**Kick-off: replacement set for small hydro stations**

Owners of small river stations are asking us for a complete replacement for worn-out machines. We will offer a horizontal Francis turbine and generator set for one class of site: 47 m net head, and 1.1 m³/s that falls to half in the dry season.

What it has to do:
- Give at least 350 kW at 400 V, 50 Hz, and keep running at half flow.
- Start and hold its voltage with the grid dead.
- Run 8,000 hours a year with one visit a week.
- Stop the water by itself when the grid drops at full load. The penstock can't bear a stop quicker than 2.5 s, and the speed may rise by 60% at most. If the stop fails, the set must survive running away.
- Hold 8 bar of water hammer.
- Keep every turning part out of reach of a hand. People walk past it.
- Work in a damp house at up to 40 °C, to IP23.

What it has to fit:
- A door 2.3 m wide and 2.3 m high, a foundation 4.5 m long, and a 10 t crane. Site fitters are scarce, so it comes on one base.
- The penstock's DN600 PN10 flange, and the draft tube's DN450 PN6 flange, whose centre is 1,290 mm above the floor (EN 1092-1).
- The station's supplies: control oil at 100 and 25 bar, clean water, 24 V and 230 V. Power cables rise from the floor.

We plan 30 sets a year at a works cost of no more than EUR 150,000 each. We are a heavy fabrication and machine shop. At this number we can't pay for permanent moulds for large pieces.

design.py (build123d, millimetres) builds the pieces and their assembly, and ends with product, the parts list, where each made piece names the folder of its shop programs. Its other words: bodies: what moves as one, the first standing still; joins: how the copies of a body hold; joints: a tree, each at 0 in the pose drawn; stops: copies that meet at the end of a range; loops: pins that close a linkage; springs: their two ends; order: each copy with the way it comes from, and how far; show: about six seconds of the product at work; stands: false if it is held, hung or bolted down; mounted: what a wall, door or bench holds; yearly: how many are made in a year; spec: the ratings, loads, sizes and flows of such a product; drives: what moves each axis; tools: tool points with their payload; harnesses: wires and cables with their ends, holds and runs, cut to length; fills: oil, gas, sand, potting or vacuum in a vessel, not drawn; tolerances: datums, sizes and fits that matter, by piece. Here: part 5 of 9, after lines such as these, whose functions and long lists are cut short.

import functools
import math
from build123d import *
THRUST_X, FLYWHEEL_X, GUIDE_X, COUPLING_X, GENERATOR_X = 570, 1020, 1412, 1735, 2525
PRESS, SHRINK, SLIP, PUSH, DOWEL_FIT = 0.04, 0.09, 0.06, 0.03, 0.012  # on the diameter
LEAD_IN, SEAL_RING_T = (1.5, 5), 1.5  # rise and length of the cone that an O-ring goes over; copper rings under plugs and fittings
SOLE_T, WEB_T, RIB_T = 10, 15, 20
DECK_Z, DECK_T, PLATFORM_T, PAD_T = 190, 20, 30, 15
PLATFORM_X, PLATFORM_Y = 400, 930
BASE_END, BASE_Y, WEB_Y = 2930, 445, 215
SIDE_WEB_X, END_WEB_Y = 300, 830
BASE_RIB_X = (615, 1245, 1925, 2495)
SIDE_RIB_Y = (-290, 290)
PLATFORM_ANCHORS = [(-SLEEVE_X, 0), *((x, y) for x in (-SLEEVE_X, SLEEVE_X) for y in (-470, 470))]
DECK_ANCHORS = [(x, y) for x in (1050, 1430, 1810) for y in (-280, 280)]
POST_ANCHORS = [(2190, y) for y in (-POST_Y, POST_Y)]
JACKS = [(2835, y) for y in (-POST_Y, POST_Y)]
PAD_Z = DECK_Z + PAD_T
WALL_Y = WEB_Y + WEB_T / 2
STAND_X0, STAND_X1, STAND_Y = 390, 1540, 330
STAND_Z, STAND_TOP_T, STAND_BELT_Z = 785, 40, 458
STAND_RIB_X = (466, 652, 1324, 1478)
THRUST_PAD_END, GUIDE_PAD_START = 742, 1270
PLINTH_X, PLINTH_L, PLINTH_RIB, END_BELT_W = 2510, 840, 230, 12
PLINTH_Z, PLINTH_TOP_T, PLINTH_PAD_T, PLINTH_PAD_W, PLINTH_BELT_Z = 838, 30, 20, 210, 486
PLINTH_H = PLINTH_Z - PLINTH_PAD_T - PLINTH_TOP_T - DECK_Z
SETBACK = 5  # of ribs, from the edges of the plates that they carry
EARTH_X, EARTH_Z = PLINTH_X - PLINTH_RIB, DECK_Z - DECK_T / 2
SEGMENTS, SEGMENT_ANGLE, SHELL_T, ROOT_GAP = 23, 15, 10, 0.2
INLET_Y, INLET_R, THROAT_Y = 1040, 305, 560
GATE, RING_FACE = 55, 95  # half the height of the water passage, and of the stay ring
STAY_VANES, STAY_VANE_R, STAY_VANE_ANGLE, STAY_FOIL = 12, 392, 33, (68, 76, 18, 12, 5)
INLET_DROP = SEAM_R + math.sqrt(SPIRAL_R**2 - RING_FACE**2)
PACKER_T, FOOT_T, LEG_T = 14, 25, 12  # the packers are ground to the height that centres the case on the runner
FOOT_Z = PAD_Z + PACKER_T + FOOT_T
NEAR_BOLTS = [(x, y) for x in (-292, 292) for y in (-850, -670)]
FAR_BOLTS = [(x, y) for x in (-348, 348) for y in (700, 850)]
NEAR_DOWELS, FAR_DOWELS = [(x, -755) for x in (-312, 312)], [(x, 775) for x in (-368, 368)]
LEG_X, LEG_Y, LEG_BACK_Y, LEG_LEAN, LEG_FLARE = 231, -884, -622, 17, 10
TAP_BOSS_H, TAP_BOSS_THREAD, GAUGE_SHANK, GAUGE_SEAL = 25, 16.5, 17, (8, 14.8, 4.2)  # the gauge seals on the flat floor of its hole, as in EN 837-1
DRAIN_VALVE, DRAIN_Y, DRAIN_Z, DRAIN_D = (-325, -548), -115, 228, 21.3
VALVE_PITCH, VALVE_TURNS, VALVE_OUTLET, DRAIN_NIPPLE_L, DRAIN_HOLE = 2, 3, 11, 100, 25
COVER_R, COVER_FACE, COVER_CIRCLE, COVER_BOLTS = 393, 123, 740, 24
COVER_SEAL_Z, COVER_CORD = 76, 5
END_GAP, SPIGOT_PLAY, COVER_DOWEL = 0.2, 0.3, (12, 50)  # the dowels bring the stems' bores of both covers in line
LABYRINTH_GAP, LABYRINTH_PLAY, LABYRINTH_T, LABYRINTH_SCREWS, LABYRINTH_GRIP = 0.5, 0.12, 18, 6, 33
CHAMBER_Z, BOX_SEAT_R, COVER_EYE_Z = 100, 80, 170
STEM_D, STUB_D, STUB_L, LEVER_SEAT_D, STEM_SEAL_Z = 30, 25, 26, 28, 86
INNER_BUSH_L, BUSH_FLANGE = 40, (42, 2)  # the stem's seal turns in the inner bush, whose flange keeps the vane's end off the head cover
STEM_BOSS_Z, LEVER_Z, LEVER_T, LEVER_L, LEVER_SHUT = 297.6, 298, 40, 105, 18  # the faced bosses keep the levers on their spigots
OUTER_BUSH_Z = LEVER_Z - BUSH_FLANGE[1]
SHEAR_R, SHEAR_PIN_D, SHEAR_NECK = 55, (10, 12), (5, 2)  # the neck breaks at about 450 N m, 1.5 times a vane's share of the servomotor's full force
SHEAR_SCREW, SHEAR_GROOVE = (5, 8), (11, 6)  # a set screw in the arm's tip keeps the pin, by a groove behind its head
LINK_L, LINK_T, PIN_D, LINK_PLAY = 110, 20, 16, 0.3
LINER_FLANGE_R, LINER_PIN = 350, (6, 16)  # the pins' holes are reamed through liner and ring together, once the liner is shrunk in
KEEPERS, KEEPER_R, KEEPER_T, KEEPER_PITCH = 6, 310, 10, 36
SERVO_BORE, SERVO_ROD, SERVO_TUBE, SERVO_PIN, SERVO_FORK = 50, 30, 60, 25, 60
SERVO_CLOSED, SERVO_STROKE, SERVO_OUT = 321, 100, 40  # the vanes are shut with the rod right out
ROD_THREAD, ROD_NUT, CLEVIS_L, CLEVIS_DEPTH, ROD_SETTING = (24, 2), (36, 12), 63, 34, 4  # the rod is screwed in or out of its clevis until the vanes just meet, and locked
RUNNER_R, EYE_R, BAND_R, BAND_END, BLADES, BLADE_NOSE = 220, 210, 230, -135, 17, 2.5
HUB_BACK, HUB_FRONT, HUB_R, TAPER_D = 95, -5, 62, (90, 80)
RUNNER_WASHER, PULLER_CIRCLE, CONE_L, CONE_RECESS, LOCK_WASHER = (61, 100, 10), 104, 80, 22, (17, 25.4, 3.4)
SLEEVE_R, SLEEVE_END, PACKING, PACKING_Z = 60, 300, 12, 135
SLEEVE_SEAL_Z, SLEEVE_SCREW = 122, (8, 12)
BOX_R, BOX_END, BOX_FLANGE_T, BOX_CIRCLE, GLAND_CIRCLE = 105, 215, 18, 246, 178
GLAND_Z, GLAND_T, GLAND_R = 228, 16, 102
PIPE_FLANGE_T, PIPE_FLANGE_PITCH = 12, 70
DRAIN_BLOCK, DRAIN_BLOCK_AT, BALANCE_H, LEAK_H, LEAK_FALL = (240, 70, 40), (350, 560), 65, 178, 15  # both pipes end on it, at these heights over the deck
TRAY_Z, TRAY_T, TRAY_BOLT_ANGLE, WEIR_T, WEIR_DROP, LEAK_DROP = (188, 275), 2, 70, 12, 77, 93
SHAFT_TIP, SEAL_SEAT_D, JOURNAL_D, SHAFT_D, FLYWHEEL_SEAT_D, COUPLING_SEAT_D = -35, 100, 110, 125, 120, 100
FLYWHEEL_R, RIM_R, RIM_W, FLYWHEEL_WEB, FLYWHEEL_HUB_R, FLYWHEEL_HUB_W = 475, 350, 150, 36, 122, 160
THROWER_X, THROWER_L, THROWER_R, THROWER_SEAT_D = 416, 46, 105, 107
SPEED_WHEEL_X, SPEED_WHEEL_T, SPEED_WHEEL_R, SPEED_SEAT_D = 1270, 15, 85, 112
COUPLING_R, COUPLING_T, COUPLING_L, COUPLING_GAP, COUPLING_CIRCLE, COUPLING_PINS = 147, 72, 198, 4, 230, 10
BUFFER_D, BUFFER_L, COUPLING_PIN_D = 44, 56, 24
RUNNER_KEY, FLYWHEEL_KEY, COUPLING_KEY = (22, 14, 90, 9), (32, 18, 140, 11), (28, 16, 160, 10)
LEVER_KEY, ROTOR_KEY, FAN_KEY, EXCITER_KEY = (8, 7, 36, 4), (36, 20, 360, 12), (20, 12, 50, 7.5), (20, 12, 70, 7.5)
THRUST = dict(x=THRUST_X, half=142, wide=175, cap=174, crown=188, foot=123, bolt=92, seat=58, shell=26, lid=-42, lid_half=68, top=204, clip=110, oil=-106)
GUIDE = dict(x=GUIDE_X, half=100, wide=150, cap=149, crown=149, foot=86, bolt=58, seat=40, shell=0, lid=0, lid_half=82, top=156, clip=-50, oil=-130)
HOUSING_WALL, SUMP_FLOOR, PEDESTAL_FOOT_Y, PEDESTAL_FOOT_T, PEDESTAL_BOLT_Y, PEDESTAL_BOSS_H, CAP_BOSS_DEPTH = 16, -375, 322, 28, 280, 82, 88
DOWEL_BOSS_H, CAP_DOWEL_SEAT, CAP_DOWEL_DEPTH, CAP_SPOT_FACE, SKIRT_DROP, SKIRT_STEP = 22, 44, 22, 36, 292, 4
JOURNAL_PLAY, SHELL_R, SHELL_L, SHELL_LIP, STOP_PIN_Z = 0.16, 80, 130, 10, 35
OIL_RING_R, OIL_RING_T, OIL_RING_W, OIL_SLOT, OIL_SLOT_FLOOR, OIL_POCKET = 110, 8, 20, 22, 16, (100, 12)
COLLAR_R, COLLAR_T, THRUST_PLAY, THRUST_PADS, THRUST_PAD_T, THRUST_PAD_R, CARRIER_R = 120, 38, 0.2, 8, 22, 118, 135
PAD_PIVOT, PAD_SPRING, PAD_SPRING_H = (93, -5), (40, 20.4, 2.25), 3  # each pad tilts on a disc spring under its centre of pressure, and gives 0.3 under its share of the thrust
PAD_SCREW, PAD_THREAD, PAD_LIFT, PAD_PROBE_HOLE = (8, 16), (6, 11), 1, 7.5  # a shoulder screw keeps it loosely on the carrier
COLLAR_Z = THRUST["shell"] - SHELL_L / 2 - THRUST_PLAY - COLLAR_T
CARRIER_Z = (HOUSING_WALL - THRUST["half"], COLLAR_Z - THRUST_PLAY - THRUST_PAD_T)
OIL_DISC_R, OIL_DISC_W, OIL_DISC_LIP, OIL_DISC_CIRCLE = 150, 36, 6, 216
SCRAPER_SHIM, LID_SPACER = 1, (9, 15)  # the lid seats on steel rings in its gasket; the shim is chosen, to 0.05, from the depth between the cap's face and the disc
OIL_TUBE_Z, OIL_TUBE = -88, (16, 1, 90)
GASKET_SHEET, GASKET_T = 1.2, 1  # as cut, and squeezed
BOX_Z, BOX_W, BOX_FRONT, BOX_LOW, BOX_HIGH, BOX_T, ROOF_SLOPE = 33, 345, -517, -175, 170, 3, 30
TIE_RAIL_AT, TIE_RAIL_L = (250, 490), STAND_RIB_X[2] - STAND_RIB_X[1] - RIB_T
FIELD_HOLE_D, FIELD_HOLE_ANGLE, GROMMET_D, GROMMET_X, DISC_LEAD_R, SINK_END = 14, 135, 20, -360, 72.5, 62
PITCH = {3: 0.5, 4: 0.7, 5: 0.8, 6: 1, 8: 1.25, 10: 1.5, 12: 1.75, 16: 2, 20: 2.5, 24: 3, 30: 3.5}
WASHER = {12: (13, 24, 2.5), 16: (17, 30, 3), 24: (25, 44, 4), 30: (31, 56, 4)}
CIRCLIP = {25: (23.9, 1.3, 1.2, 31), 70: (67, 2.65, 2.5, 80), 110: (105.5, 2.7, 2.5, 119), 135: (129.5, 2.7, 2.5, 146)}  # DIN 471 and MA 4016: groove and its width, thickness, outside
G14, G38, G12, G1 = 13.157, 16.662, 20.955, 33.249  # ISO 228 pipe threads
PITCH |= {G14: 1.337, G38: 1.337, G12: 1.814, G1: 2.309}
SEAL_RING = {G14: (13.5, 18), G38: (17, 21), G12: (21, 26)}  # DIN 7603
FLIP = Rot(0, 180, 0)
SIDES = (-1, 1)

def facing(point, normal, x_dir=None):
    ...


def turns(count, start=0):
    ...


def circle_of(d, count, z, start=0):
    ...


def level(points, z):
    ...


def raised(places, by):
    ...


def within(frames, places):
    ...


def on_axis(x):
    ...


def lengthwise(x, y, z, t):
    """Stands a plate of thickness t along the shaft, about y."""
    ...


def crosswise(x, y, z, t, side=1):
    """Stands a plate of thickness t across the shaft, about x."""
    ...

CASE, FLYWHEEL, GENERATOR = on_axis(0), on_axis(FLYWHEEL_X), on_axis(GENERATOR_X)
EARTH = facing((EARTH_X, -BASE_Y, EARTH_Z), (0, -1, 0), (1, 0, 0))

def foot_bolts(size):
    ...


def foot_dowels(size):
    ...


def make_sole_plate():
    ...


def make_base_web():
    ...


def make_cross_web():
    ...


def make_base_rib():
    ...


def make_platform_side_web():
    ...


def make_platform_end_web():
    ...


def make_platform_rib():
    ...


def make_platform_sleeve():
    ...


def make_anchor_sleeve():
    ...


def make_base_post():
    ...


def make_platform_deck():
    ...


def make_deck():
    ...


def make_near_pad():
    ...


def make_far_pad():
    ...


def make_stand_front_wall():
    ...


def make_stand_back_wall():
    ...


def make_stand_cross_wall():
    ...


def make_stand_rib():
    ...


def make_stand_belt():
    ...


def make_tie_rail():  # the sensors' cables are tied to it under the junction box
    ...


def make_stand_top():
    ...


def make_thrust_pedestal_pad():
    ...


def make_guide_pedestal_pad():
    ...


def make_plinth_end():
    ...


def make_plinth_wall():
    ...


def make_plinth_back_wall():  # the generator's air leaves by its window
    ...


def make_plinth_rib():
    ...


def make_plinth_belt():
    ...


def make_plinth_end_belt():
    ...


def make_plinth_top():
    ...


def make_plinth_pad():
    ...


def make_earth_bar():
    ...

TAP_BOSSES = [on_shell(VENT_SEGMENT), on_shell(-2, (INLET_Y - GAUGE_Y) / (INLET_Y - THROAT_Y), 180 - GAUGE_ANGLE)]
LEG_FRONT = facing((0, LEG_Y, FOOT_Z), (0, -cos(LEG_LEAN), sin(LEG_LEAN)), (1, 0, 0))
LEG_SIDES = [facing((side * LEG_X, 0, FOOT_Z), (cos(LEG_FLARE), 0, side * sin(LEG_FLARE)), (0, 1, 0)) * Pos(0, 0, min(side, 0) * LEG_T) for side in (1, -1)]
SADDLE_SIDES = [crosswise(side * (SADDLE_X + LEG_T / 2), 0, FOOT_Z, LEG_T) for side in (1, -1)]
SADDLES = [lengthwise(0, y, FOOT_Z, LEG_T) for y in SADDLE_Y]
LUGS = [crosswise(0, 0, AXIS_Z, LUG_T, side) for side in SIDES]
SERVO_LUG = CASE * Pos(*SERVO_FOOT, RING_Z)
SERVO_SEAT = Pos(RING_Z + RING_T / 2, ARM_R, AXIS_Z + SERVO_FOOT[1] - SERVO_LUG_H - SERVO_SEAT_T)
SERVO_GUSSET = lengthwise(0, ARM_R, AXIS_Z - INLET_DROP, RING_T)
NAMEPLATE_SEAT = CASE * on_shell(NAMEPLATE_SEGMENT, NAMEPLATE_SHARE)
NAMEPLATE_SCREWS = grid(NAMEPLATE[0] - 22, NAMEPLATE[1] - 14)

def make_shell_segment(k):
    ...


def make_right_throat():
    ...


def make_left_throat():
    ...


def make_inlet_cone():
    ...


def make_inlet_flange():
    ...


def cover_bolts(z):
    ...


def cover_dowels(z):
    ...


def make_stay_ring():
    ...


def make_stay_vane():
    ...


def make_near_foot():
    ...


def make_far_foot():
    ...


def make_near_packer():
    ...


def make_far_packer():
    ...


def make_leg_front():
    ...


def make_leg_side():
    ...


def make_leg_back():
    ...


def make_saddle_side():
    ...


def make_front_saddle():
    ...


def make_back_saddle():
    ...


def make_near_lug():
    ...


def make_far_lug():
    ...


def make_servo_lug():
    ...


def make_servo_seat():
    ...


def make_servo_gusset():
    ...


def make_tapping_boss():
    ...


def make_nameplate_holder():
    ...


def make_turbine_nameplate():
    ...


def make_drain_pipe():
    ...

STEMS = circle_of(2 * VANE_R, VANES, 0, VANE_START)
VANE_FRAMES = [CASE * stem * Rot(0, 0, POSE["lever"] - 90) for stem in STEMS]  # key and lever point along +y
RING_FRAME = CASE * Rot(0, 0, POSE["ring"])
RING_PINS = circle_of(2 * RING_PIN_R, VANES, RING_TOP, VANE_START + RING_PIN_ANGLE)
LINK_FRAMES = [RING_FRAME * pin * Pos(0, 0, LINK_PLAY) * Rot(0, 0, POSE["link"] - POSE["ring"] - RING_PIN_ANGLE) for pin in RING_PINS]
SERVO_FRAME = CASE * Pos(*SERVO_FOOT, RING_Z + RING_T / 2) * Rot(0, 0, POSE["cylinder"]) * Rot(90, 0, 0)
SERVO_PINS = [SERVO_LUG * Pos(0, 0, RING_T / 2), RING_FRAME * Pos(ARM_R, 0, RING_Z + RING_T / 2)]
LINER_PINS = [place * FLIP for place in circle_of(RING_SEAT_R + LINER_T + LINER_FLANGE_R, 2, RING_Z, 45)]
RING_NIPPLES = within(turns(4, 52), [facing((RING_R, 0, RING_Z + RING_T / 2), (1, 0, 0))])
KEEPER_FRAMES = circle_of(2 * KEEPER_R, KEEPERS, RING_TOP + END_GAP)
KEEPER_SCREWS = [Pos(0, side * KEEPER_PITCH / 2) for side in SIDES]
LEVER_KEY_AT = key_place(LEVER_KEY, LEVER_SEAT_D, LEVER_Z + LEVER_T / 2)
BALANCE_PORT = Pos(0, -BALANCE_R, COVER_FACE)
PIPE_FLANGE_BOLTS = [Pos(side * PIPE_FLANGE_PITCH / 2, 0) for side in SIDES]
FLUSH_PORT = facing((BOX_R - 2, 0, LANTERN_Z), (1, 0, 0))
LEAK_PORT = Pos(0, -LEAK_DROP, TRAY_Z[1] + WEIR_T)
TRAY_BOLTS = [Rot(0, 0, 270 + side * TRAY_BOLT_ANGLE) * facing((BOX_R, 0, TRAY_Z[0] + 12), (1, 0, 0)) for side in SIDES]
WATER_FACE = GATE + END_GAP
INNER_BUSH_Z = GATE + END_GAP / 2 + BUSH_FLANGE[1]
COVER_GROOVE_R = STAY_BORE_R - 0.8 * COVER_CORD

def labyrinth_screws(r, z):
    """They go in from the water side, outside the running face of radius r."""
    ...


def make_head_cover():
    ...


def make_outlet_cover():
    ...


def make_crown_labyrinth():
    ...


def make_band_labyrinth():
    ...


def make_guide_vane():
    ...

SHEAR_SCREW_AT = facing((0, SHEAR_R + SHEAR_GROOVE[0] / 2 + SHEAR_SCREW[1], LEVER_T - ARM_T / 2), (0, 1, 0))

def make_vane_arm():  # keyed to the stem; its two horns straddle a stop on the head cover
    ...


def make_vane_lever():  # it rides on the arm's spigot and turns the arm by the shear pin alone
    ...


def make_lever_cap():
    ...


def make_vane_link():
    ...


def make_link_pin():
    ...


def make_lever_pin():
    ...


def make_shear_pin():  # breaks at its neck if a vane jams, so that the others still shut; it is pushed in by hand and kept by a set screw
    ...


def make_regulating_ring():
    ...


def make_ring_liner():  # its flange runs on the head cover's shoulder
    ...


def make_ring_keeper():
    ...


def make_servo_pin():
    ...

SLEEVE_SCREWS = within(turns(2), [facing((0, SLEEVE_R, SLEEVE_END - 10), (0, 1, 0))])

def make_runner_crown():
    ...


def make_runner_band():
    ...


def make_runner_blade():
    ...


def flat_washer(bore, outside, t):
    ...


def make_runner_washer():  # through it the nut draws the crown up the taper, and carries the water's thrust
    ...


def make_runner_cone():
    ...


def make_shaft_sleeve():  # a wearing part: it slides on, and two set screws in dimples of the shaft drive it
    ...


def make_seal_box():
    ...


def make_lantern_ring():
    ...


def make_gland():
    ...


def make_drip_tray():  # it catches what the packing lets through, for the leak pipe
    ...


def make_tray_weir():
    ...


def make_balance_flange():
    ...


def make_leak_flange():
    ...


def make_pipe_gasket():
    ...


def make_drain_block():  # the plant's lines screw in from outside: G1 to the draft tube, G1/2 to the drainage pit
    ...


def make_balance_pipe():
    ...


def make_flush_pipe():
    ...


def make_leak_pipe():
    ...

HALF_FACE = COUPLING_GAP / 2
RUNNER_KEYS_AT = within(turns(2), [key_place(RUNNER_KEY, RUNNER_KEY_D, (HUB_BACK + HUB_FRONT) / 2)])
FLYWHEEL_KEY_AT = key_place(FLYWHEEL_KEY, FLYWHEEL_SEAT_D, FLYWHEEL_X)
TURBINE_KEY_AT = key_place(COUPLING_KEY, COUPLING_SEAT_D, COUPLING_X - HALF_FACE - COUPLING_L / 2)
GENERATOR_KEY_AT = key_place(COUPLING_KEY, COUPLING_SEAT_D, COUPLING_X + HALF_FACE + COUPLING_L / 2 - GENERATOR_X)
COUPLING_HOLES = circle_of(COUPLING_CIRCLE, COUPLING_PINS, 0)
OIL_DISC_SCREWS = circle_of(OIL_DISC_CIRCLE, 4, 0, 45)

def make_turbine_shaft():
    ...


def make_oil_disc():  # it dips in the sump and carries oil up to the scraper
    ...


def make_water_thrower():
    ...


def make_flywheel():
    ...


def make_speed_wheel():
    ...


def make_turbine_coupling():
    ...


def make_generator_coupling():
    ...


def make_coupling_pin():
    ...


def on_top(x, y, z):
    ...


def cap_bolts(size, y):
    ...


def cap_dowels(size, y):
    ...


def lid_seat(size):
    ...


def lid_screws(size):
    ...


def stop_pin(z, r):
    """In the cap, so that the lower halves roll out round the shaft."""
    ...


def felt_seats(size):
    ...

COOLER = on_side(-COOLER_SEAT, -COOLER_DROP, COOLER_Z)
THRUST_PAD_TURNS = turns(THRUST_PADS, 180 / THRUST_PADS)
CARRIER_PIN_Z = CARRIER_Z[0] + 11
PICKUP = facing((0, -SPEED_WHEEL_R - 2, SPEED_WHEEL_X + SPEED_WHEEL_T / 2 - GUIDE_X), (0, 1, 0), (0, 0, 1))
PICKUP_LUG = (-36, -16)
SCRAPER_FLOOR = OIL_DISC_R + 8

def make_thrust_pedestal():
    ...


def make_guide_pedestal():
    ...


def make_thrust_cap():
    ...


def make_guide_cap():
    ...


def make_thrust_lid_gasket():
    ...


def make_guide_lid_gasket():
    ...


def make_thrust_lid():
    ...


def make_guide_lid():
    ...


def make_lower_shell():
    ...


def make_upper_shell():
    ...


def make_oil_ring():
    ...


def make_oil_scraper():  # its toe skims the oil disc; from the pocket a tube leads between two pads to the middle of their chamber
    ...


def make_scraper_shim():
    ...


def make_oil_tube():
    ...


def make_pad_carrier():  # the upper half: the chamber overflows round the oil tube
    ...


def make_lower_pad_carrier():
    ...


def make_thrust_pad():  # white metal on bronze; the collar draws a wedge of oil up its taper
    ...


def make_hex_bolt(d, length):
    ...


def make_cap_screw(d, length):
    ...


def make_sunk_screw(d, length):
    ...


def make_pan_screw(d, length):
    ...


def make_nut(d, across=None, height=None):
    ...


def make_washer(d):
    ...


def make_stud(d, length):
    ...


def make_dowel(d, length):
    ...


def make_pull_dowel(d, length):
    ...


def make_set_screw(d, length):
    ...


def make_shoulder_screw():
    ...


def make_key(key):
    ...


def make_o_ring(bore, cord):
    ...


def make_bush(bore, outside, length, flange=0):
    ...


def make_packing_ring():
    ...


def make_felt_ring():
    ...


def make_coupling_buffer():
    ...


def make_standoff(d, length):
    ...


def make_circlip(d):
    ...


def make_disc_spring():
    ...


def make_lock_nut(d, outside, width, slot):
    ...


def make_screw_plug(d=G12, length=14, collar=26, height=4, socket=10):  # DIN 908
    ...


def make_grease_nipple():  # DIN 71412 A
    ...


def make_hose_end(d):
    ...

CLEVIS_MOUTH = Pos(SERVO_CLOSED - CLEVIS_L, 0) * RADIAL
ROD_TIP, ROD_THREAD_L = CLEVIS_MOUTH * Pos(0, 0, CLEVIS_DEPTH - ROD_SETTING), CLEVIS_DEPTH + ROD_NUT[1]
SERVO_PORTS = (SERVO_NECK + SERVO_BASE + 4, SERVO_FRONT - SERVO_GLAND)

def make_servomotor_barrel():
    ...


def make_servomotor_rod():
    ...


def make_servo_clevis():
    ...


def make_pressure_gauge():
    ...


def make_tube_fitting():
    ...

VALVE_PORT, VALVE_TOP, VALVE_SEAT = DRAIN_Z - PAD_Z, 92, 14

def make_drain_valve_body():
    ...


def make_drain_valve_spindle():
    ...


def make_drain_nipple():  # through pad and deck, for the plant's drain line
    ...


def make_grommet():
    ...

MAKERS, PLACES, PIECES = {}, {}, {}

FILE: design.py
S235, S355, SHEET, C45, ALLOY_STEEL, IRON, CAST_STEEL = "mild steel S235", "structural steel S355", "steel DC01", "steel C45", "alloy steel 42CrMo4", "cast iron", "cast steel"
CHROME_STEEL, STAINLESS, BRONZE, LAMINATIONS, WINDING = "stainless steel 420", "stainless steel 316", "bronze CuAl10", "electrical steel M400-50A", "copper winding"
BLUE, RED, DARK, PALE, BLACK, BRIGHT, ZINC = "#1e9fd0 paint", "#c8323c paint", "#2a5c74 paint", "#8fb0c8 paint", "blackened steel", "steel", "zinc steel"


def made(name, make, material, finish, places, **more):
    MAKERS[name], PLACES[name] = make, places
    PIECES[name] = {"folder": name.lower().replace(" ", "_"), "material": material, "finish": finish, **more}


def bought(name, make, what, places, **more):
    MAKERS[name], PLACES[name], PIECES[name] = make, places, {"bought": what, **more}


def sized(make, *sizes):
    return functools.partial(make, *sizes)


STANDARDS = {"ISO4017": make_hex_bolt, "ISO4762": make_cap_screw, "ISO10642": make_sunk_screw, "ISO7045": make_pan_screw, "ROD": make_stud,
             "ISO4032": make_nut, "ISO7089": make_washer, "STANDOFF": make_standoff, "ISO2338": make_dowel, "ORING": make_o_ring, "ISO4026": make_set_screw}


def standard(name, kind, sizes, places, **more):
    prefix = "" if kind in ("ISO2338", "ORING") else "M"
    bought(name, sized(STANDARDS[kind], *sizes), f"{kind} {prefix}" + "x".join(f"{size:g}" for size in sizes), places, **more)


def parallel_key(name, key, places):
    w, h, length, _ = key
    bought(name, sized(make_key, key), f"parallel key DIN6885 A {w} x {h} x {length}, steel C45", places, material=C45, finish=BRIGHT, grams=round(w * h * (length - 0.21 * w) * 0.00785))


def circlip(name, norm, d, grams, places):
    groove, width, t, _ = CIRCLIP[d]
    bought(name, sized(make_circlip, d), f"shaft circlip {norm} {d} x {t}, groove {groove} x {width}", places, material="spring steel", finish=BLACK, grams=grams, flexible=True)


def dry_bush(name, sizes, grams, places):
    what = "{} composite bush {} x {} x {}".format("seamless flanged" if sizes[3:] else "wrapped", *sizes) + "".join(f", flange {d}" for d in sizes[3:])
    bought(name, sized(make_bush, *sizes), what, places, material="bronze CuSn12", finish="bronze", grams=grams)


def grommet(name, *places):
    bought(name, make_grommet, f"rubber grommet for a {GROMMET_D} hole in {BOX_T} mm sheet", places, material="rubber EPDM", finish="black rubber", grams=3)


def small_plug(name, places):
    bought(name, sized(make_screw_plug, G14, 12, 18, 3, 6), "screw plug DIN908 G1/4, steel, hexagon socket 6", places, material="steel", finish=BLUE, grams=16, threads=[thread(True, G14, PITCH[G14], 12)])


def grease_nipple(name, places):
    bought(name, make_grease_nipple, "grease nipple DIN71412 A G1/4", places, material="steel", finish=ZINC, grams=11, threads=[thread(True, G14, PITCH[G14], 6.5)])


def sealing_ring(name, d, places):
    sizes = (*SEAL_RING[d], SEAL_RING_T)
    bought(name, sized(flat_washer, *sizes), "sealing ring DIN7603 A {} x {} x {}, soft copper".format(*sizes), places, material="copper", finish="copper", grams=round(0.0105 * (sizes[1] ** 2 - sizes[0] ** 2), 1))


def on_rings(places):
    return raised(places, SEAL_RING_T)


def pull_dowel(name, d, length, places, finish):
    bought(name, sized(make_pull_dowel, d, length), f"pull dowel ISO8735 {d} m6 x {length}, tapped M{d // 2}", places, material="steel", finish=finish, grams=round(0.0057 * d * d * length),
           threads=[thread(False, d // 2, PITCH[d // 2], d, Pos(0, 0, length))])


def nut_dowel(name, d, plain, length, places):
    """Its nut draws it out."""
    bought(name, sized(make_dowel, d + DOWEL_FIT, length), f"dowel pin {d} m6 x {length} with threaded end M{d}", places, material="steel", finish=BLACK, grams=round(0.006 * d * d * length),
           threads=[thread(True, d, PITCH[d], length - plain, Pos(0, 0, length))])
    standard(f"{name} nut", "ISO4032", (d,), raised(places, plain), finish=BLACK)


def hose_end(name, d, places):
    what = f"crimped hose end DN6, straight, male swivel {'G1/4' if d == G14 else 'G3/8'}, 400 bar"
    bought(name, sized(make_hose_end, d), what, places, material="steel", finish=ZINC, grams=70, threads=[thread(True, d, 1.337, 11)])


def thread(male, d, pitch, length, place=Pos()):
    return {"male": male, "d": d, "pitch": pitch, "from": point(place), "to": point(place * Pos(0, 0, -length))}


def point(place):
    return [round(c, 4) + 0.0 for c in place.position]


def way(place):
    return [round(c, 5) + 0.0 for c in place.z_axis.direction]


# Base and stands

made("Sole plate", make_sole_plate, S235, DARK, [Pos()])
made("Platform side web", make_platform_side_web, S235, DARK, [crosswise(side * SIDE_WEB_X, 0, SOLE_T, WEB_T) for side in SIDES])
made("Platform end web", make_platform_end_web, S235, DARK, [lengthwise(0, side * END_WEB_Y, SOLE_T, WEB_T) for side in SIDES])
made("Platform rib", make_platform_rib, S235, DARK, [crosswise(0, side * (END_WEB_Y + WEB_T / 2), SOLE_T, RIB_T, side) for side in SIDES]
     + [lengthwise(x, y, SOLE_T, RIB_T) for x in (SETBACK - PLATFORM_X, SIDE_WEB_X + WEB_T / 2) for y in SIDE_RIB_Y])
made("Base web", make_base_web, S235, DARK, [lengthwise(PLATFORM_X, side * WEB_Y, SOLE_T, WEB_T) for side in SIDES])
made("Cross web", make_cross_web, S235, DARK, [crosswise(x, 0, SOLE_T, WEB_T) for x in (*BASE_RIB_X, BASE_END - SETBACK - WEB_T / 2)])
made("Base rib", make_base_rib, S235, DARK, [crosswise(x, side * WALL_Y, SOLE_T, WEB_T, side) for side in SIDES for x in BASE_RIB_X])
made("Platform sleeve", make_platform_sleeve, S235, DARK, level(PLATFORM_ANCHORS, SOLE_T))
made("Anchor sleeve", make_anchor_sleeve, S235, DARK, level(DECK_ANCHORS, SOLE_T))
made("Base post", make_base_post, S235, DARK, level(POST_ANCHORS + JACKS, SOLE_T))
made("Platform deck", make_platform_deck, S235, BLUE, [Pos(0, 0, DECK_Z - PLATFORM_T)])
made("Deck", make_deck, S235, BLUE, [Pos(0, 0, DECK_Z - DECK_T)])
made("Near pad", make_near_pad, S235, BLUE, [Pos(0, 0, DECK_Z)])
made("Far pad", make_far_pad, S235, BLUE, [Pos(0, 0, DECK_Z)])
made("Stand front wall", make_stand_front_wall, S235, BLUE, [lengthwise(STAND_X0, -WEB_Y, DECK_Z, WEB_T)])
made("Stand back wall", make_stand_back_wall, S235, BLUE, [lengthwise(STAND_X0, WEB_Y, DECK_Z, WEB_T)])
made("Stand cross wall", make_stand_cross_wall, S235, BLUE, [crosswise(x, 0, DECK_Z, WEB_T) for x in (STAND_X0 + WEB_T / 2, THRUST_PAD_END, GUIDE_PAD_START, STAND_X1 - WEB_T / 2)])
made("Stand rib", make_stand_rib, S235, BLUE, [crosswise(x, side * WALL_Y, DECK_Z, RIB_T, side) for side in SIDES for x in STAND_RIB_X])
made("Stand belt", make_stand_belt, S235, BLUE, [Location((STAND_X0, -WALL_Y, STAND_BELT_Z + RIB_T), (180, 0, 0)), Pos(STAND_X0, WALL_Y, STAND_BELT_Z)])
made("Tie rail", make_tie_rail, S235, BLUE, [facing((STAND_RIB_X[1] + RIB_T / 2, *TIE_RAIL_AT), (1, 0, 0))])
made("Stand top", make_stand_top, S235, BLUE, [Pos(0, 0, STAND_Z - STAND_TOP_T)], threads=[thread(False, 24, PITCH[24], STAND_TOP_T, place) for place in level(foot_bolts(THRUST) + foot_bolts(GUIDE), STAND_TOP_T)])
made("Thrust pedestal pad", make_thrust_pedestal_pad, S235, BLUE, [Pos(0, 0, STAND_Z)])
made("Guide pedestal pad", make_guide_pedestal_pad, S235, BLUE, [Pos(0, 0, STAND_Z)])
made("Plinth wall", make_plinth_wall, S235, BLUE, [lengthwise(PLINTH_X, -WEB_Y, DECK_Z, WEB_T)])
made("Plinth back wall", make_plinth_back_wall, S235, BLUE, [lengthwise(PLINTH_X, WEB_Y, DECK_Z, WEB_T)])
made("Plinth end", make_plinth_end, S235, BLUE, [crosswise(PLINTH_X + side * (PLINTH_L - RIB_T) / 2, 0, DECK_Z, RIB_T) for side in SIDES])
made("Plinth rib", make_plinth_rib, S235, BLUE, [crosswise(PLINTH_X + i * PLINTH_RIB, side * WALL_Y, DECK_Z, RIB_T, side) for side in SIDES for i in SIDES])
made("Plinth belt", make_plinth_belt, S235, BLUE, [Pos(PLINTH_X, 0, PLINTH_BELT_Z) * turn * Pos(0, WALL_Y) for turn in turns(2, 180)])
made("Plinth end belt", make_plinth_end_belt, S235, BLUE, [Pos(PLINTH_X + side * (PLINTH_L + END_BELT_W) / 2, 0, PLINTH_BELT_Z) for side in SIDES])
made("Plinth top", make_plinth_top, S235, BLUE, [Pos(PLINTH_X, 0, DECK_Z + PLINTH_H)])
made("Plinth pad", make_plinth_pad, S235, BLUE, [Location((PLINTH_X, 0, PLINTH_Z), (180, 0, 0)), Pos(PLINTH_X, 0, PLINTH_Z - PLINTH_PAD_T)])
standard("Levelling screw", "ROD", (20, 245), level(JACKS, 245), finish=BLACK)
EARTH_STUD = EARTH * Pos(0, 40 - EARTH_Z)
made("Earth bar", make_earth_bar, "copper ETP", "tin", [EARTH])
standard("Earth bar bolt", "ISO4017", (10, 25), raised([EARTH], 5))
standard("Earth stud", "ISO4017", (12, 35), [EARTH_STUD * FLIP])
standard("Earth stud nut", "ISO4032", (12,), raised([EARTH_STUD], 5))

# Spiral case

SEGMENT_NAMES = [f"Shell segment {chr(ord('A') + k)}" for k in range(SEGMENTS)]
BOTH_SIDES = [CASE, CASE * FLIP]  # head side, outlet side
VALVE = Pos(*DRAIN_VALVE, PAD_Z)
made("Stay ring", make_stay_ring, S355, BLUE, BOTH_SIDES)
made("Stay vane", make_stay_vane, CAST_STEEL, BLUE, [CASE * place * Rot(0, 0, -90 - STAY_VANE_ANGLE) for place in circle_of(2 * STAY_VANE_R, STAY_VANES, 0, 10)])
for number, segment in enumerate(SEGMENT_NAMES):
    made(segment, sized(make_shell_segment, number), S235, BLUE, [CASE])
made("Right throat", make_right_throat, S235, BLUE, [CASE])
made("Left throat", make_left_throat, S235, BLUE, [CASE])
made("Inlet cone", make_inlet_cone, S235, BLUE, [CASE])
made("Inlet flange", make_inlet_flange, S235, BLUE, [CASE * facing((INLET_Y, -INLET_DROP, 0), (1, 0, 0), (0, 0, 1))])
made("Leg back", make_leg_back, S235, BLUE, [lengthwise(0, LEG_BACK_Y - LEG_T, FOOT_Z, LEG_T)])
made("Leg side", make_leg_side, S235, BLUE, LEG_SIDES)
made("Leg front", make_leg_front, S235, BLUE, [LEG_FRONT])
made("Front saddle", make_front_saddle, S235, BLUE, SADDLES[:1])
made("Back saddle", make_back_saddle, S235, BLUE, SADDLES[1:])
made("Saddle side", make_saddle_side, S235, BLUE, SADDLE_SIDES)
made("Near foot", make_near_foot, S235, BLUE, [Pos(0, 0, FOOT_Z - FOOT_T)])
made("Far foot", make_far_foot, S235, BLUE, [Pos(0, 0, FOOT_Z - FOOT_T)])
made("Near packer", make_near_packer, S235, "yellow zinc", [Pos(0, 0, PAD_Z)])
made("Far packer", make_far_packer, S235, BLUE, [Pos(0, 0, PAD_Z)])
made("Near lug", make_near_lug, S235, BLUE, LUGS[:1])
made("Far lug", make_far_lug, S235, BLUE, LUGS[1:])
made("Servo gusset", make_servo_gusset, S235, BLUE, [SERVO_GUSSET])
made("Servo seat", make_servo_seat, S235, BLUE, [SERVO_SEAT])
made("Servo lug", make_servo_lug, S355, BLUE, [SERVO_LUG])
made("Tapping boss", make_tapping_boss, S235, BLUE, within([CASE], TAP_BOSSES))
made("Nameplate holder", make_nameplate_holder, SHEET, BLUE, [NAMEPLATE_SEAT])
made("Turbine nameplate", make_turbine_nameplate, "brass C260", "brass", raised([NAMEPLATE_SEAT], 3))
standard("Nameplate screw", "ISO7045", (4, 6), within([NAMEPLATE_SEAT], raised(NAMEPLATE_SCREWS, 4)))
made("Drain pipe", make_drain_pipe, S235, BLUE, [Pos()])
DRAIN_VALVE_NAME = "angle valve DN15 PN16, bronze, 1/2 NPT, rising spindle with tommy bar"
bought("Drain valve body", make_drain_valve_body, DRAIN_VALVE_NAME, [VALVE], material="bronze CuSn12", finish="bronze", grams=1000,
       threads=[thread(False, DRAIN_D, 1.814, 14, facing((38, 0, VALVE_PORT), (1, 0, 0))), thread(False, DRAIN_D, 1.814, VALVE_OUTLET, FLIP), thread(False, 18, VALVE_PITCH, VALVE_TOP - 36, Pos(0, 0, VALVE_TOP))])
bought("Drain valve spindle", make_drain_valve_spindle, DRAIN_VALVE_NAME, [VALVE], material=CHROME_STEEL, finish=BLACK, grams=550, threads=[thread(True, 18, VALVE_PITCH, VALVE_TOP - 30, Pos(0, 0, VALVE_TOP))])
bought("Drain nipple", make_drain_nipple, f"barrel nipple 1/2 NPT x {DRAIN_NIPPLE_L}, galvanised", raised([VALVE], VALVE_OUTLET), material="steel", finish=ZINC, grams=118, threads=[thread(True, DRAIN_D, 1.814, 14)])
bought("Gauge seal", sized(flat_washer, *GAUGE_SEAL), "gauge sealing ring for G1/2, {} x {} x {}, soft copper".format(*GAUGE_SEAL), raised([CASE * TAP_BOSSES[1]], TAP_BOSS_H - TAP_BOSS_THREAD - 2 * PITCH[G12]), material="copper", finish="copper", grams=4.5)
bought("Pressure gauge", make_pressure_gauge, "pressure gauge 100, 0 to 10 bar, G1/2 below", raised(PLACES["Gauge seal"], GAUGE_SEAL[2] + GAUGE_SHANK), material="stainless steel 304", finish="stainless", grams=300, threads=[thread(True, G12, 1.814, GAUGE_SHANK)])
PLUG = dict(material="steel", finish=BLACK, grams=46, threads=[thread(True, G12, 1.814, 14)])
PLUG_NAME = "screw plug DIN908 G1/2, steel, hexagon socket 10"
VENT_SEAT = CASE * TAP_BOSSES[0] * Pos(0, 0, TAP_BOSS_H)
bought("Vent plug", make_screw_plug, PLUG_NAME, on_rings([VENT_SEAT]), **PLUG)
standard("Case washer", "ISO7089", (30,), level(NEAR_BOLTS + FAR_BOLTS, FOOT_Z), finish=BLACK)
standard("Case bolt", "ISO4762", (30, 80), level(NEAR_BOLTS + FAR_BOLTS, FOOT_Z + WASHER[30][2]), finish=BLACK)
pull_dowel("Case dowel", 16, 70, level(NEAR_DOWELS + FAR_DOWELS, DECK_Z), BLACK)

# Covers and guide apparatus

LEVERS = raised(VANE_FRAMES, LEVER_Z + END_GAP / 2)
SERVO_NAME = f"hydraulic cylinder {SERVO_BORE}/{SERVO_ROD} x {SERVO_STROKE}, fork foot for a {SERVO_PIN} mm pin, rod end M{ROD_THREAD[0]} x {ROD_THREAD[1]}, 180 bar, with position transducer 24 V, 4 to 20 mA"
made("Head cover", make_head_cover, CAST_STEEL, BLUE, BOTH_SIDES[:1])
made("Outlet cover", make_outlet_cover, CAST_STEEL, BLUE, BOTH_SIDES[1:])
made("Crown labyrinth", make_crown_labyrinth, BRONZE, "bronze", BOTH_SIDES[:1])
made("Band labyrinth", make_band_labyrinth, BRONZE, "bronze", BOTH_SIDES[1:])
for side, cover, r, floor in zip(("Crown", "Band"), BOTH_SIDES, (RUNNER_R, BAND_R), (RING_FACE, CHAMBER_Z)):
    standard(f"{side} labyrinth screw", "ISO4762", (6, 45), within([cover], labyrinth_screws(r, floor - LABYRINTH_GRIP)), material=STAINLESS, finish="stainless")
pull_dowel("Cover dowel", *COVER_DOWEL, within(BOTH_SIDES, cover_dowels(COVER_FACE - COVER_DOWEL[1])), BRIGHT)
standard("Cover seal", "ORING", (2 * COVER_GROOVE_R, COVER_CORD), raised(BOTH_SIDES, COVER_SEAL_Z))
standard("Head cover bolt", "ISO4017", (16, 50), within(BOTH_SIDES[:1], cover_bolts(COVER_FACE)), finish=BLUE)
standard("Outlet cover bolt", "ISO4017", (16, 50), within(BOTH_SIDES[1:], cover_bolts(COVER_FACE)), finish=BLUE)
dry_bush("Inner stem bush", (STEM_D, STEM_D + 4, INNER_BUSH_L, BUSH_FLANGE[0]), 70, within([CASE], within(STEMS, [Pos(0, 0, INNER_BUSH_Z) * FLIP])))
dry_bush("Outer stem bush", (STEM_D, STEM_D + 4, 26, BUSH_FLANGE[0]), 48, within([CASE], raised(STEMS, OUTER_BUSH_Z)))
dry_bush("Stub bush", (STUB_D, STUB_D + 3, 25), 24, within([CASE * FLIP], raised(STEMS, WATER_FACE + 3)))
made("Guide vane", make_guide_vane, CHROME_STEEL, "stainless", VANE_FRAMES)
standard("Stem seal", "ORING", (25, 3), raised(VANE_FRAMES, STEM_SEAL_Z))
parallel_key("Lever key", LEVER_KEY, within(VANE_FRAMES, [LEVER_KEY_AT]))
made("Vane lever", make_vane_lever, S355, BLUE, LEVERS)
made("Lever pin", make_lever_pin, CHROME_STEEL, "stainless", within(LEVERS, [Pos(0, LEVER_L)]))
made("Vane arm", make_vane_arm, S355, BLUE, LEVERS)
made("Lever cap", make_lever_cap, S235, ZINC, raised(LEVERS, LEVER_T))
standard("Lever bolt", "ISO4017", (10, 25), raised(LEVERS, LEVER_T + 6))

made("Shear pin", make_shear_pin, CHROME_STEEL, "stainless", within(LEVERS, [Pos(0, SHEAR_R)]))
standard("Shear pin screw", "ISO4026", SHEAR_SCREW, within(LEVERS, [SHEAR_SCREW_AT]), material=STAINLESS, finish="stainless")
made("Vane link", make_vane_link, S355, BLUE, LINK_FRAMES)
dry_bush("Link bush", (PIN_D, PIN_D + 2, LINK_T), 8, within(LINK_FRAMES, [Pos(), Pos(LINK_L, 0)]))
made("Link pin", make_link_pin, CHROME_STEEL, "stainless", within([RING_FRAME], RING_PINS))
made("Regulating ring", make_regulating_ring, S355, BLUE, [RING_FRAME])
made("Ring liner", make_ring_liner, BRONZE, "bronze", [RING_FRAME])
standard("Liner pin", "ISO2338", LINER_PIN, within([RING_FRAME], raised(LINER_PINS, -LINER_PIN[1] - 1)))
grease_nipple("Ring grease nipple", within([RING_FRAME], RING_NIPPLES))
made("Ring keeper", make_ring_keeper, BRONZE, "bronze", within([CASE], KEEPER_FRAMES))
standard("Keeper bolt", "ISO4017", (10, 25), within(PLACES["Ring keeper"], raised(KEEPER_SCREWS, KEEPER_T)))
made("Servo pin", make_servo_pin, CHROME_STEEL, "stainless", SERVO_PINS)
circlip("Servo circlip", "DIN 471", SERVO_PIN, 2, raised(SERVO_PINS, -SERVO_FORK / 2 - 1.75))
bought("Servomotor barrel", make_servomotor_barrel, SERVO_NAME, [SERVO_FRAME], material="steel", finish=BLUE, grams=2720, threads=[thread(False, G38, 1.337, 12, Pos(x, 0, SERVO_TUBE / 2 + 10)) for x in SERVO_PORTS])
bought("Servomotor rod", make_servomotor_rod, SERVO_NAME, [SERVO_FRAME * Pos(SERVO_OUT, 0)], material="steel", finish="chrome", grams=1570, threads=[thread(True, *ROD_THREAD, ROD_THREAD_L, ROD_TIP)])
bought("Servo lock nut", sized(make_nut, ROD_THREAD[0], *ROD_NUT), "thin hexagon nut ISO 8675 M{} x {}".format(*ROD_THREAD), within(PLACES["Servomotor rod"], [CLEVIS_MOUTH * FLIP]), material="steel", finish=ZINC, grams=62, threads=[thread(False, *ROD_THREAD, -ROD_NUT[1])])
bought("Servo clevis", make_servo_clevis, "rod clevis M{} x {} for a {} mm pin".format(*ROD_THREAD, SERVO_PIN), PLACES["Servomotor rod"], material="steel", finish=ZINC, grams=800, threads=[thread(False, *ROD_THREAD, CLEVIS_DEPTH, CLEVIS_MOUTH * FLIP)])

# Shaft seal and its pipes

DRAIN_FACE = facing((*DRAIN_BLOCK_AT, DECK_Z), (-1, 0, 0), (0, 0, 1))
PIPE_FOOT_SEATS = [DRAIN_FACE * Pos(h, 0, GASKET_T) for h in (BALANCE_H, LEAK_H)]
BALANCE_SEAT = CASE * BALANCE_PORT * Pos(0, 0, GASKET_T)
made("Seal box", make_seal_box, IRON, BLUE, [CASE], threads=[thread(False, 12, PITCH[12], 22, place) for place in circle_of(GLAND_CIRCLE, 4, BOX_END, 45)] + [thread(False, G38, 1.337, 15, FLUSH_PORT)])
standard("Box seal", "ORING", (155, 3), raised([CASE], COVER_FACE - 10))
standard("Seal box screw", "ISO4762", (12, 30), within([CASE], circle_of(BOX_CIRCLE, 6, COVER_FACE + BOX_FLANGE_T, 30)))
bought("Packing ring", make_packing_ring, f"gland packing ring {2 * SLEEVE_R} x {2 * (SLEEVE_R + PACKING)} x {PACKING}, braided ramie with PTFE", [CASE * Pos(0, 0, PACKING_Z + k * PACKING) for k in (0, 1, 3, 4)], material="braided cord", finish="light grey cloth", grams=85)
made("Lantern ring", make_lantern_ring, BRONZE, "bronze", raised([CASE], PACKING_Z + 2 * PACKING))
made("Gland", make_gland, BRONZE, "bronze", [CASE])
standard("Gland stud", "ROD", (12, 65), within([CASE], circle_of(GLAND_CIRCLE, 4, BOX_END + 45, 45)))
standard("Gland nut", "ISO4032", (12,), within([CASE], circle_of(GLAND_CIRCLE, 4, GLAND_Z + GLAND_T, 45)))
made("Drain block", make_drain_block, S235, BLUE, [DRAIN_FACE])
made("Balance pipe", make_balance_pipe, S235, BLUE, [CASE])
made("Balance flange", make_balance_flange, S235, BLUE, [BALANCE_SEAT, PIPE_FOOT_SEATS[0]])
made("Pipe gasket", make_pipe_gasket, "rubber EPDM", "black rubber", raised([BALANCE_SEAT, *PIPE_FOOT_SEATS], -GASKET_T))
made("Leak pipe", make_leak_pipe, S235, BLUE, [CASE])
made("Leak flange", make_leak_flange, S235, BLUE, PIPE_FOOT_SEATS[1:])
FITTING = dict(material="steel", finish=ZINC, grams=90, threads=[thread(True, G38, 1.337, 12)])
FITTING_NAME = "straight cutting-ring fitting, tube 16, G3/8"
SERVO_PORT_SEATS = [SERVO_FRAME * Pos(x, 0, SERVO_TUBE / 2 + 10) for x in SERVO_PORTS[::-1]]
sealing_ring("Fitting seal", G38, [CASE * LEAK_PORT, CASE * FLUSH_PORT, *SERVO_PORT_SEATS])
bought("Leak fitting", make_tube_fitting, FITTING_NAME, on_rings([CASE * LEAK_PORT]), **FITTING)
bought("Flush fitting", make_tube_fitting, FITTING_NAME, on_rings([CASE * FLUSH_PORT]), **FITTING)
made("Flush pipe", make_flush_pipe, S235, BLUE, [CASE])
made("Drip tray", make_drip_tray, SHEET, BLUE, [CASE])
made("Tray weir", make_tray_weir, S235, BLUE, raised([CASE], TRAY_Z[1]))
standard("Tray bolt", "ISO4017", (6, 12), within([CASE], raised(TRAY_BOLTS, TRAY_T)))
standard("Balance port bolt", "ISO4017", (10, 25), within([BALANCE_SEAT], raised(PIPE_FLANGE_BOLTS, PIPE_FLANGE_T)))
standard("Pipe foot bolt", "ISO4017", (10, 25), within(PIPE_FOOT_SEATS, raised(PIPE_FLANGE_BOLTS, PIPE_FLANGE_T)))

# Runner and shaft line

COUPLING = on_axis(COUPLING_X)
PIN_SEATS = within([COUPLING], COUPLING_HOLES)
NUT_SEATS = [place * FLIP for place in raised(PIN_SEATS, -HALF_FACE - COUPLING_T)]
made("Runner crown", make_runner_crown, STAINLESS, "stainless", [CASE])
made("Runner blade", make_runner_blade, STAINLESS, "stainless", within([CASE], turns(BLADES)))
made("Runner band", make_runner_band, STAINLESS, "stainless", [CASE])
parallel_key("Runner key", RUNNER_KEY, within([CASE], RUNNER_KEYS_AT))
made("Runner washer", make_runner_washer, CHROME_STEEL, "stainless", [CASE * Pos(0, 0, HUB_FRONT) * FLIP])
bought("Runner nut", sized(make_lock_nut, 60, 80, 16, 7), "precision lock nut M60 x 2, 80 x 16, radial screws", raised(PLACES["Runner washer"], RUNNER_WASHER[2]), material=STAINLESS, finish="stainless", grams=260, threads=[thread(False, 60, 2, -16)])
made("Runner cone", make_runner_cone, STAINLESS, "stainless", [CASE])
bought("Cone lock washer", sized(flat_washer, *LOCK_WASHER), "wedge-locking washer pair for M16, {} x {} x {}, A4".format(*LOCK_WASHER), [CASE * Pos(0, 0, HUB_FRONT - CONE_L + CONE_RECESS) * FLIP], material=STAINLESS, finish="stainless", grams=7)
standard("Cone screw", "ISO4762", (16, 60), raised(PLACES["Cone lock washer"], LOCK_WASHER[2]), material=STAINLESS, finish="stainless")
made("Turbine shaft", make_turbine_shaft, C45, RED, [CASE])
made("Shaft sleeve", make_shaft_sleeve, CHROME_STEEL, "stainless", [CASE])
standard("Sleeve seal", "ORING", (99, 3), raised([CASE], SLEEVE_SEAL_Z))
standard("Sleeve screw", "ISO4026", SLEEVE_SCREW, within([CASE], SLEEVE_SCREWS), material=STAINLESS, finish="stainless")
made("Oil disc", make_oil_disc, S235, BRIGHT, [on_axis(THRUST_X + COLLAR_Z + COLLAR_T)])
standard("Oil disc screw", "ISO10642", (6, 16), within(PLACES["Oil disc"], raised(OIL_DISC_SCREWS, OIL_DISC_LIP)))
made("Water thrower", make_water_thrower, S235, BLUE, [on_axis(THROWER_X)])
made("Flywheel", make_flywheel, CAST_STEEL, RED, [FLYWHEEL])
parallel_key("Flywheel key", FLYWHEEL_KEY, [CASE * FLYWHEEL_KEY_AT])
bought("Flywheel nut", sized(make_lock_nut, FLYWHEEL_SEAT_D, 155, 24, 12), "precision lock nut M120 x 2, 155 x 24, radial screws", raised([FLYWHEEL], FLYWHEEL_HUB_W / 2), material="steel", finish=RED, grams=1340, threads=[thread(False, FLYWHEEL_SEAT_D, 2, -24)])
made("Speed wheel", make_speed_wheel, S235, ZINC, [on_axis(SPEED_WHEEL_X)])
parallel_key("Coupling key", COUPLING_KEY, [CASE * TURBINE_KEY_AT, GENERATOR * GENERATOR_KEY_AT])
made("Turbine coupling", make_turbine_coupling, C45, RED, [COUPLING * FLIP])
made("Generator coupling", make_generator_coupling, C45, RED, [COUPLING])
made("Coupling pin", make_coupling_pin, ALLOY_STEEL, BLACK, PIN_SEATS)
bought("Coupling buffer", make_coupling_buffer, f"coupling bush {COUPLING_PIN_D} x {BUFFER_D} x {BUFFER_L}, NBR 80 Shore A", raised(PIN_SEATS, HALF_FACE + 2), material="rubber NBR", finish="black rubber", grams=75)
standard("Coupling washer", "ISO7089", (16,), NUT_SEATS, finish=BLACK)
standard("Coupling nut", "ISO4032", (16,), raised(NUT_SEATS, WASHER[16][2]), finish=BLACK)

# Pedestal bearings

THRUST_FRAME, GUIDE_FRAME = on_axis(THRUST_X), on_axis(GUIDE_X)
COOLER_SEAT_AT = raised([THRUST_FRAME * COOLER], GASKET_T)


def in_pedestals(places_of):
    return [on_axis(size["x"]) * place for size in (THRUST, GUIDE) for place in places_of(size)]


SHELL_SEATS = in_pedestals(lambda size: [Pos(0, 0, size["shell"])])
made("Thrust pedestal", make_thrust_pedestal, IRON, BLUE, [THRUST_FRAME])
made("Guide pedestal", make_guide_pedestal, IRON, BLUE, [GUIDE_FRAME], threads=[thread(False, 18, 1, PICKUP_LUG[1] - PICKUP_LUG[0], PICKUP * Pos(0, 0, PICKUP_LUG[1]))])
standard("Pedestal washer", "ISO7089", (24,), level(foot_bolts(THRUST) + foot_bolts(GUIDE), STAND_Z + PAD_T + PEDESTAL_BOSS_H), finish=BLACK)
standard("Pedestal stud", "ROD", (24, 160), raised(PLACES["Pedestal washer"], 31), finish=BLACK)
standard("Pedestal nut", "ISO4032", (24,), raised(PLACES["Pedestal washer"], WASHER[24][2]), finish=BLACK)
nut_dowel("Pedestal dowel", 16, PAD_T + PEDESTAL_FOOT_T + DOWEL_BOSS_H, 90, level(foot_dowels(THRUST) + foot_dowels(GUIDE), STAND_Z))
standard("Stop pin", "ISO2338", (10, 24), in_pedestals(lambda size: [stop_pin(size["shell"] + STOP_PIN_Z, SHELL_R + 14)]) + [THRUST_FRAME * stop_pin(CARRIER_PIN_Z, CARRIER_R + 14)])
made("Lower shell", make_lower_shell, "bronze CuSn12", "bronze", SHELL_SEATS)
made("Upper shell", make_upper_shell, "bronze CuSn12", "bronze", SHELL_SEATS)
made("Oil ring", make_oil_ring, "bronze CuSn12", "bronze", within(SHELL_SEATS, [Pos(0, (JOURNAL_D - JOURNAL_PLAY) / 2 - OIL_RING_R)]))
made("Pad carrier", make_pad_carrier, S355, BRIGHT, [THRUST_FRAME])
made("Lower pad carrier", make_lower_pad_carrier, S355, BRIGHT, [THRUST_FRAME])
made("Thrust pad", make_thrust_pad, "bronze CuSn12", "bronze", within([THRUST_FRAME], raised(THRUST_PAD_TURNS, CARRIER_Z[1])))
bought("Pad spring", make_disc_spring, "disc spring DIN2093 A {} x {} x {}, free height 3.15, 6500 N at 2.48".format(*PAD_SPRING), within(PLACES["Thrust pad"], [Pos(*PAD_PIVOT)]), material="spring steel", finish=BLACK, grams=16)
bought("Thrust pad screw", make_shoulder_screw, "shoulder screw ISO7379 {} x {}, M{}".format(*PAD_SCREW, PAD_THREAD[0]), within(PLACES["Pad spring"], [Pos(0, 0, PAD_LIFT - PAD_SCREW[1]) * FLIP]),
       material="steel", finish=BLACK, grams=14, threads=[thread(True, PAD_THREAD[0], PITCH[PAD_THREAD[0]], PAD_THREAD[1], Pos(0, 0, -PAD_SCREW[1]))])
bought("Felt ring", make_felt_ring, f"felt strip DIN 5419 for shaft {JOURNAL_D}", in_pedestals(lambda size: [Pos(0, 0, z) for z in felt_seats(size)]), material="felt", finish="grey felt", grams=14)
made("Thrust cap", make_thrust_cap, IRON, BLUE, [THRUST_FRAME])
made("Guide cap", make_guide_cap, IRON, BLUE, [GUIDE_FRAME])
nut_dowel("Cap dowel", 10, CAP_DOWEL_DEPTH + CAP_DOWEL_SEAT, 80, in_pedestals(lambda size: cap_dowels(size, -CAP_DOWEL_DEPTH)))
standard("Thrust cap bolt", "ISO4017", (16, 90), within([THRUST_FRAME], cap_bolts(THRUST, THRUST["seat"])), finish=BLUE)
standard("Guide cap bolt", "ISO4017", (16, 70), within([GUIDE_FRAME], cap_bolts(GUIDE, GUIDE["seat"])), finish=BLUE)
made("Thrust lid gasket", make_thrust_lid_gasket, "rubber NBR", "black rubber", [THRUST_FRAME * lid_seat(THRUST)])
made("Guide lid gasket", make_guide_lid_gasket, "rubber NBR", "black rubber", [GUIDE_FRAME * lid_seat(GUIDE)])
made("Thrust lid", make_thrust_lid, S235, BLUE, raised(PLACES["Thrust lid gasket"], GASKET_T))
made("Guide lid", make_guide_lid, S235, BLUE, raised(PLACES["Guide lid gasket"], GASKET_T))
bought("Lid spacer", sized(flat_washer, *LID_SPACER, GASKET_T), "shim ring DIN988 {} x {} x {}".format(*LID_SPACER, GASKET_T), within(PLACES["Thrust lid gasket"], lid_screws(THRUST)), material="steel", finish=BRIGHT, grams=0.9)
made("Scraper shim", make_scraper_shim, "stainless steel 304", "stainless", raised(PLACES["Thrust lid"], -SCRAPER_SHIM))
made("Oil scraper", make_oil_scraper, "bronze CuSn12", "bronze", [THRUST_FRAME])
made("Oil tube", make_oil_tube, "copper", "copper", [THRUST_FRAME * on_top(0, SCRAPER_FLOOR - OIL_TUBE[2], OIL_TUBE_Z)])
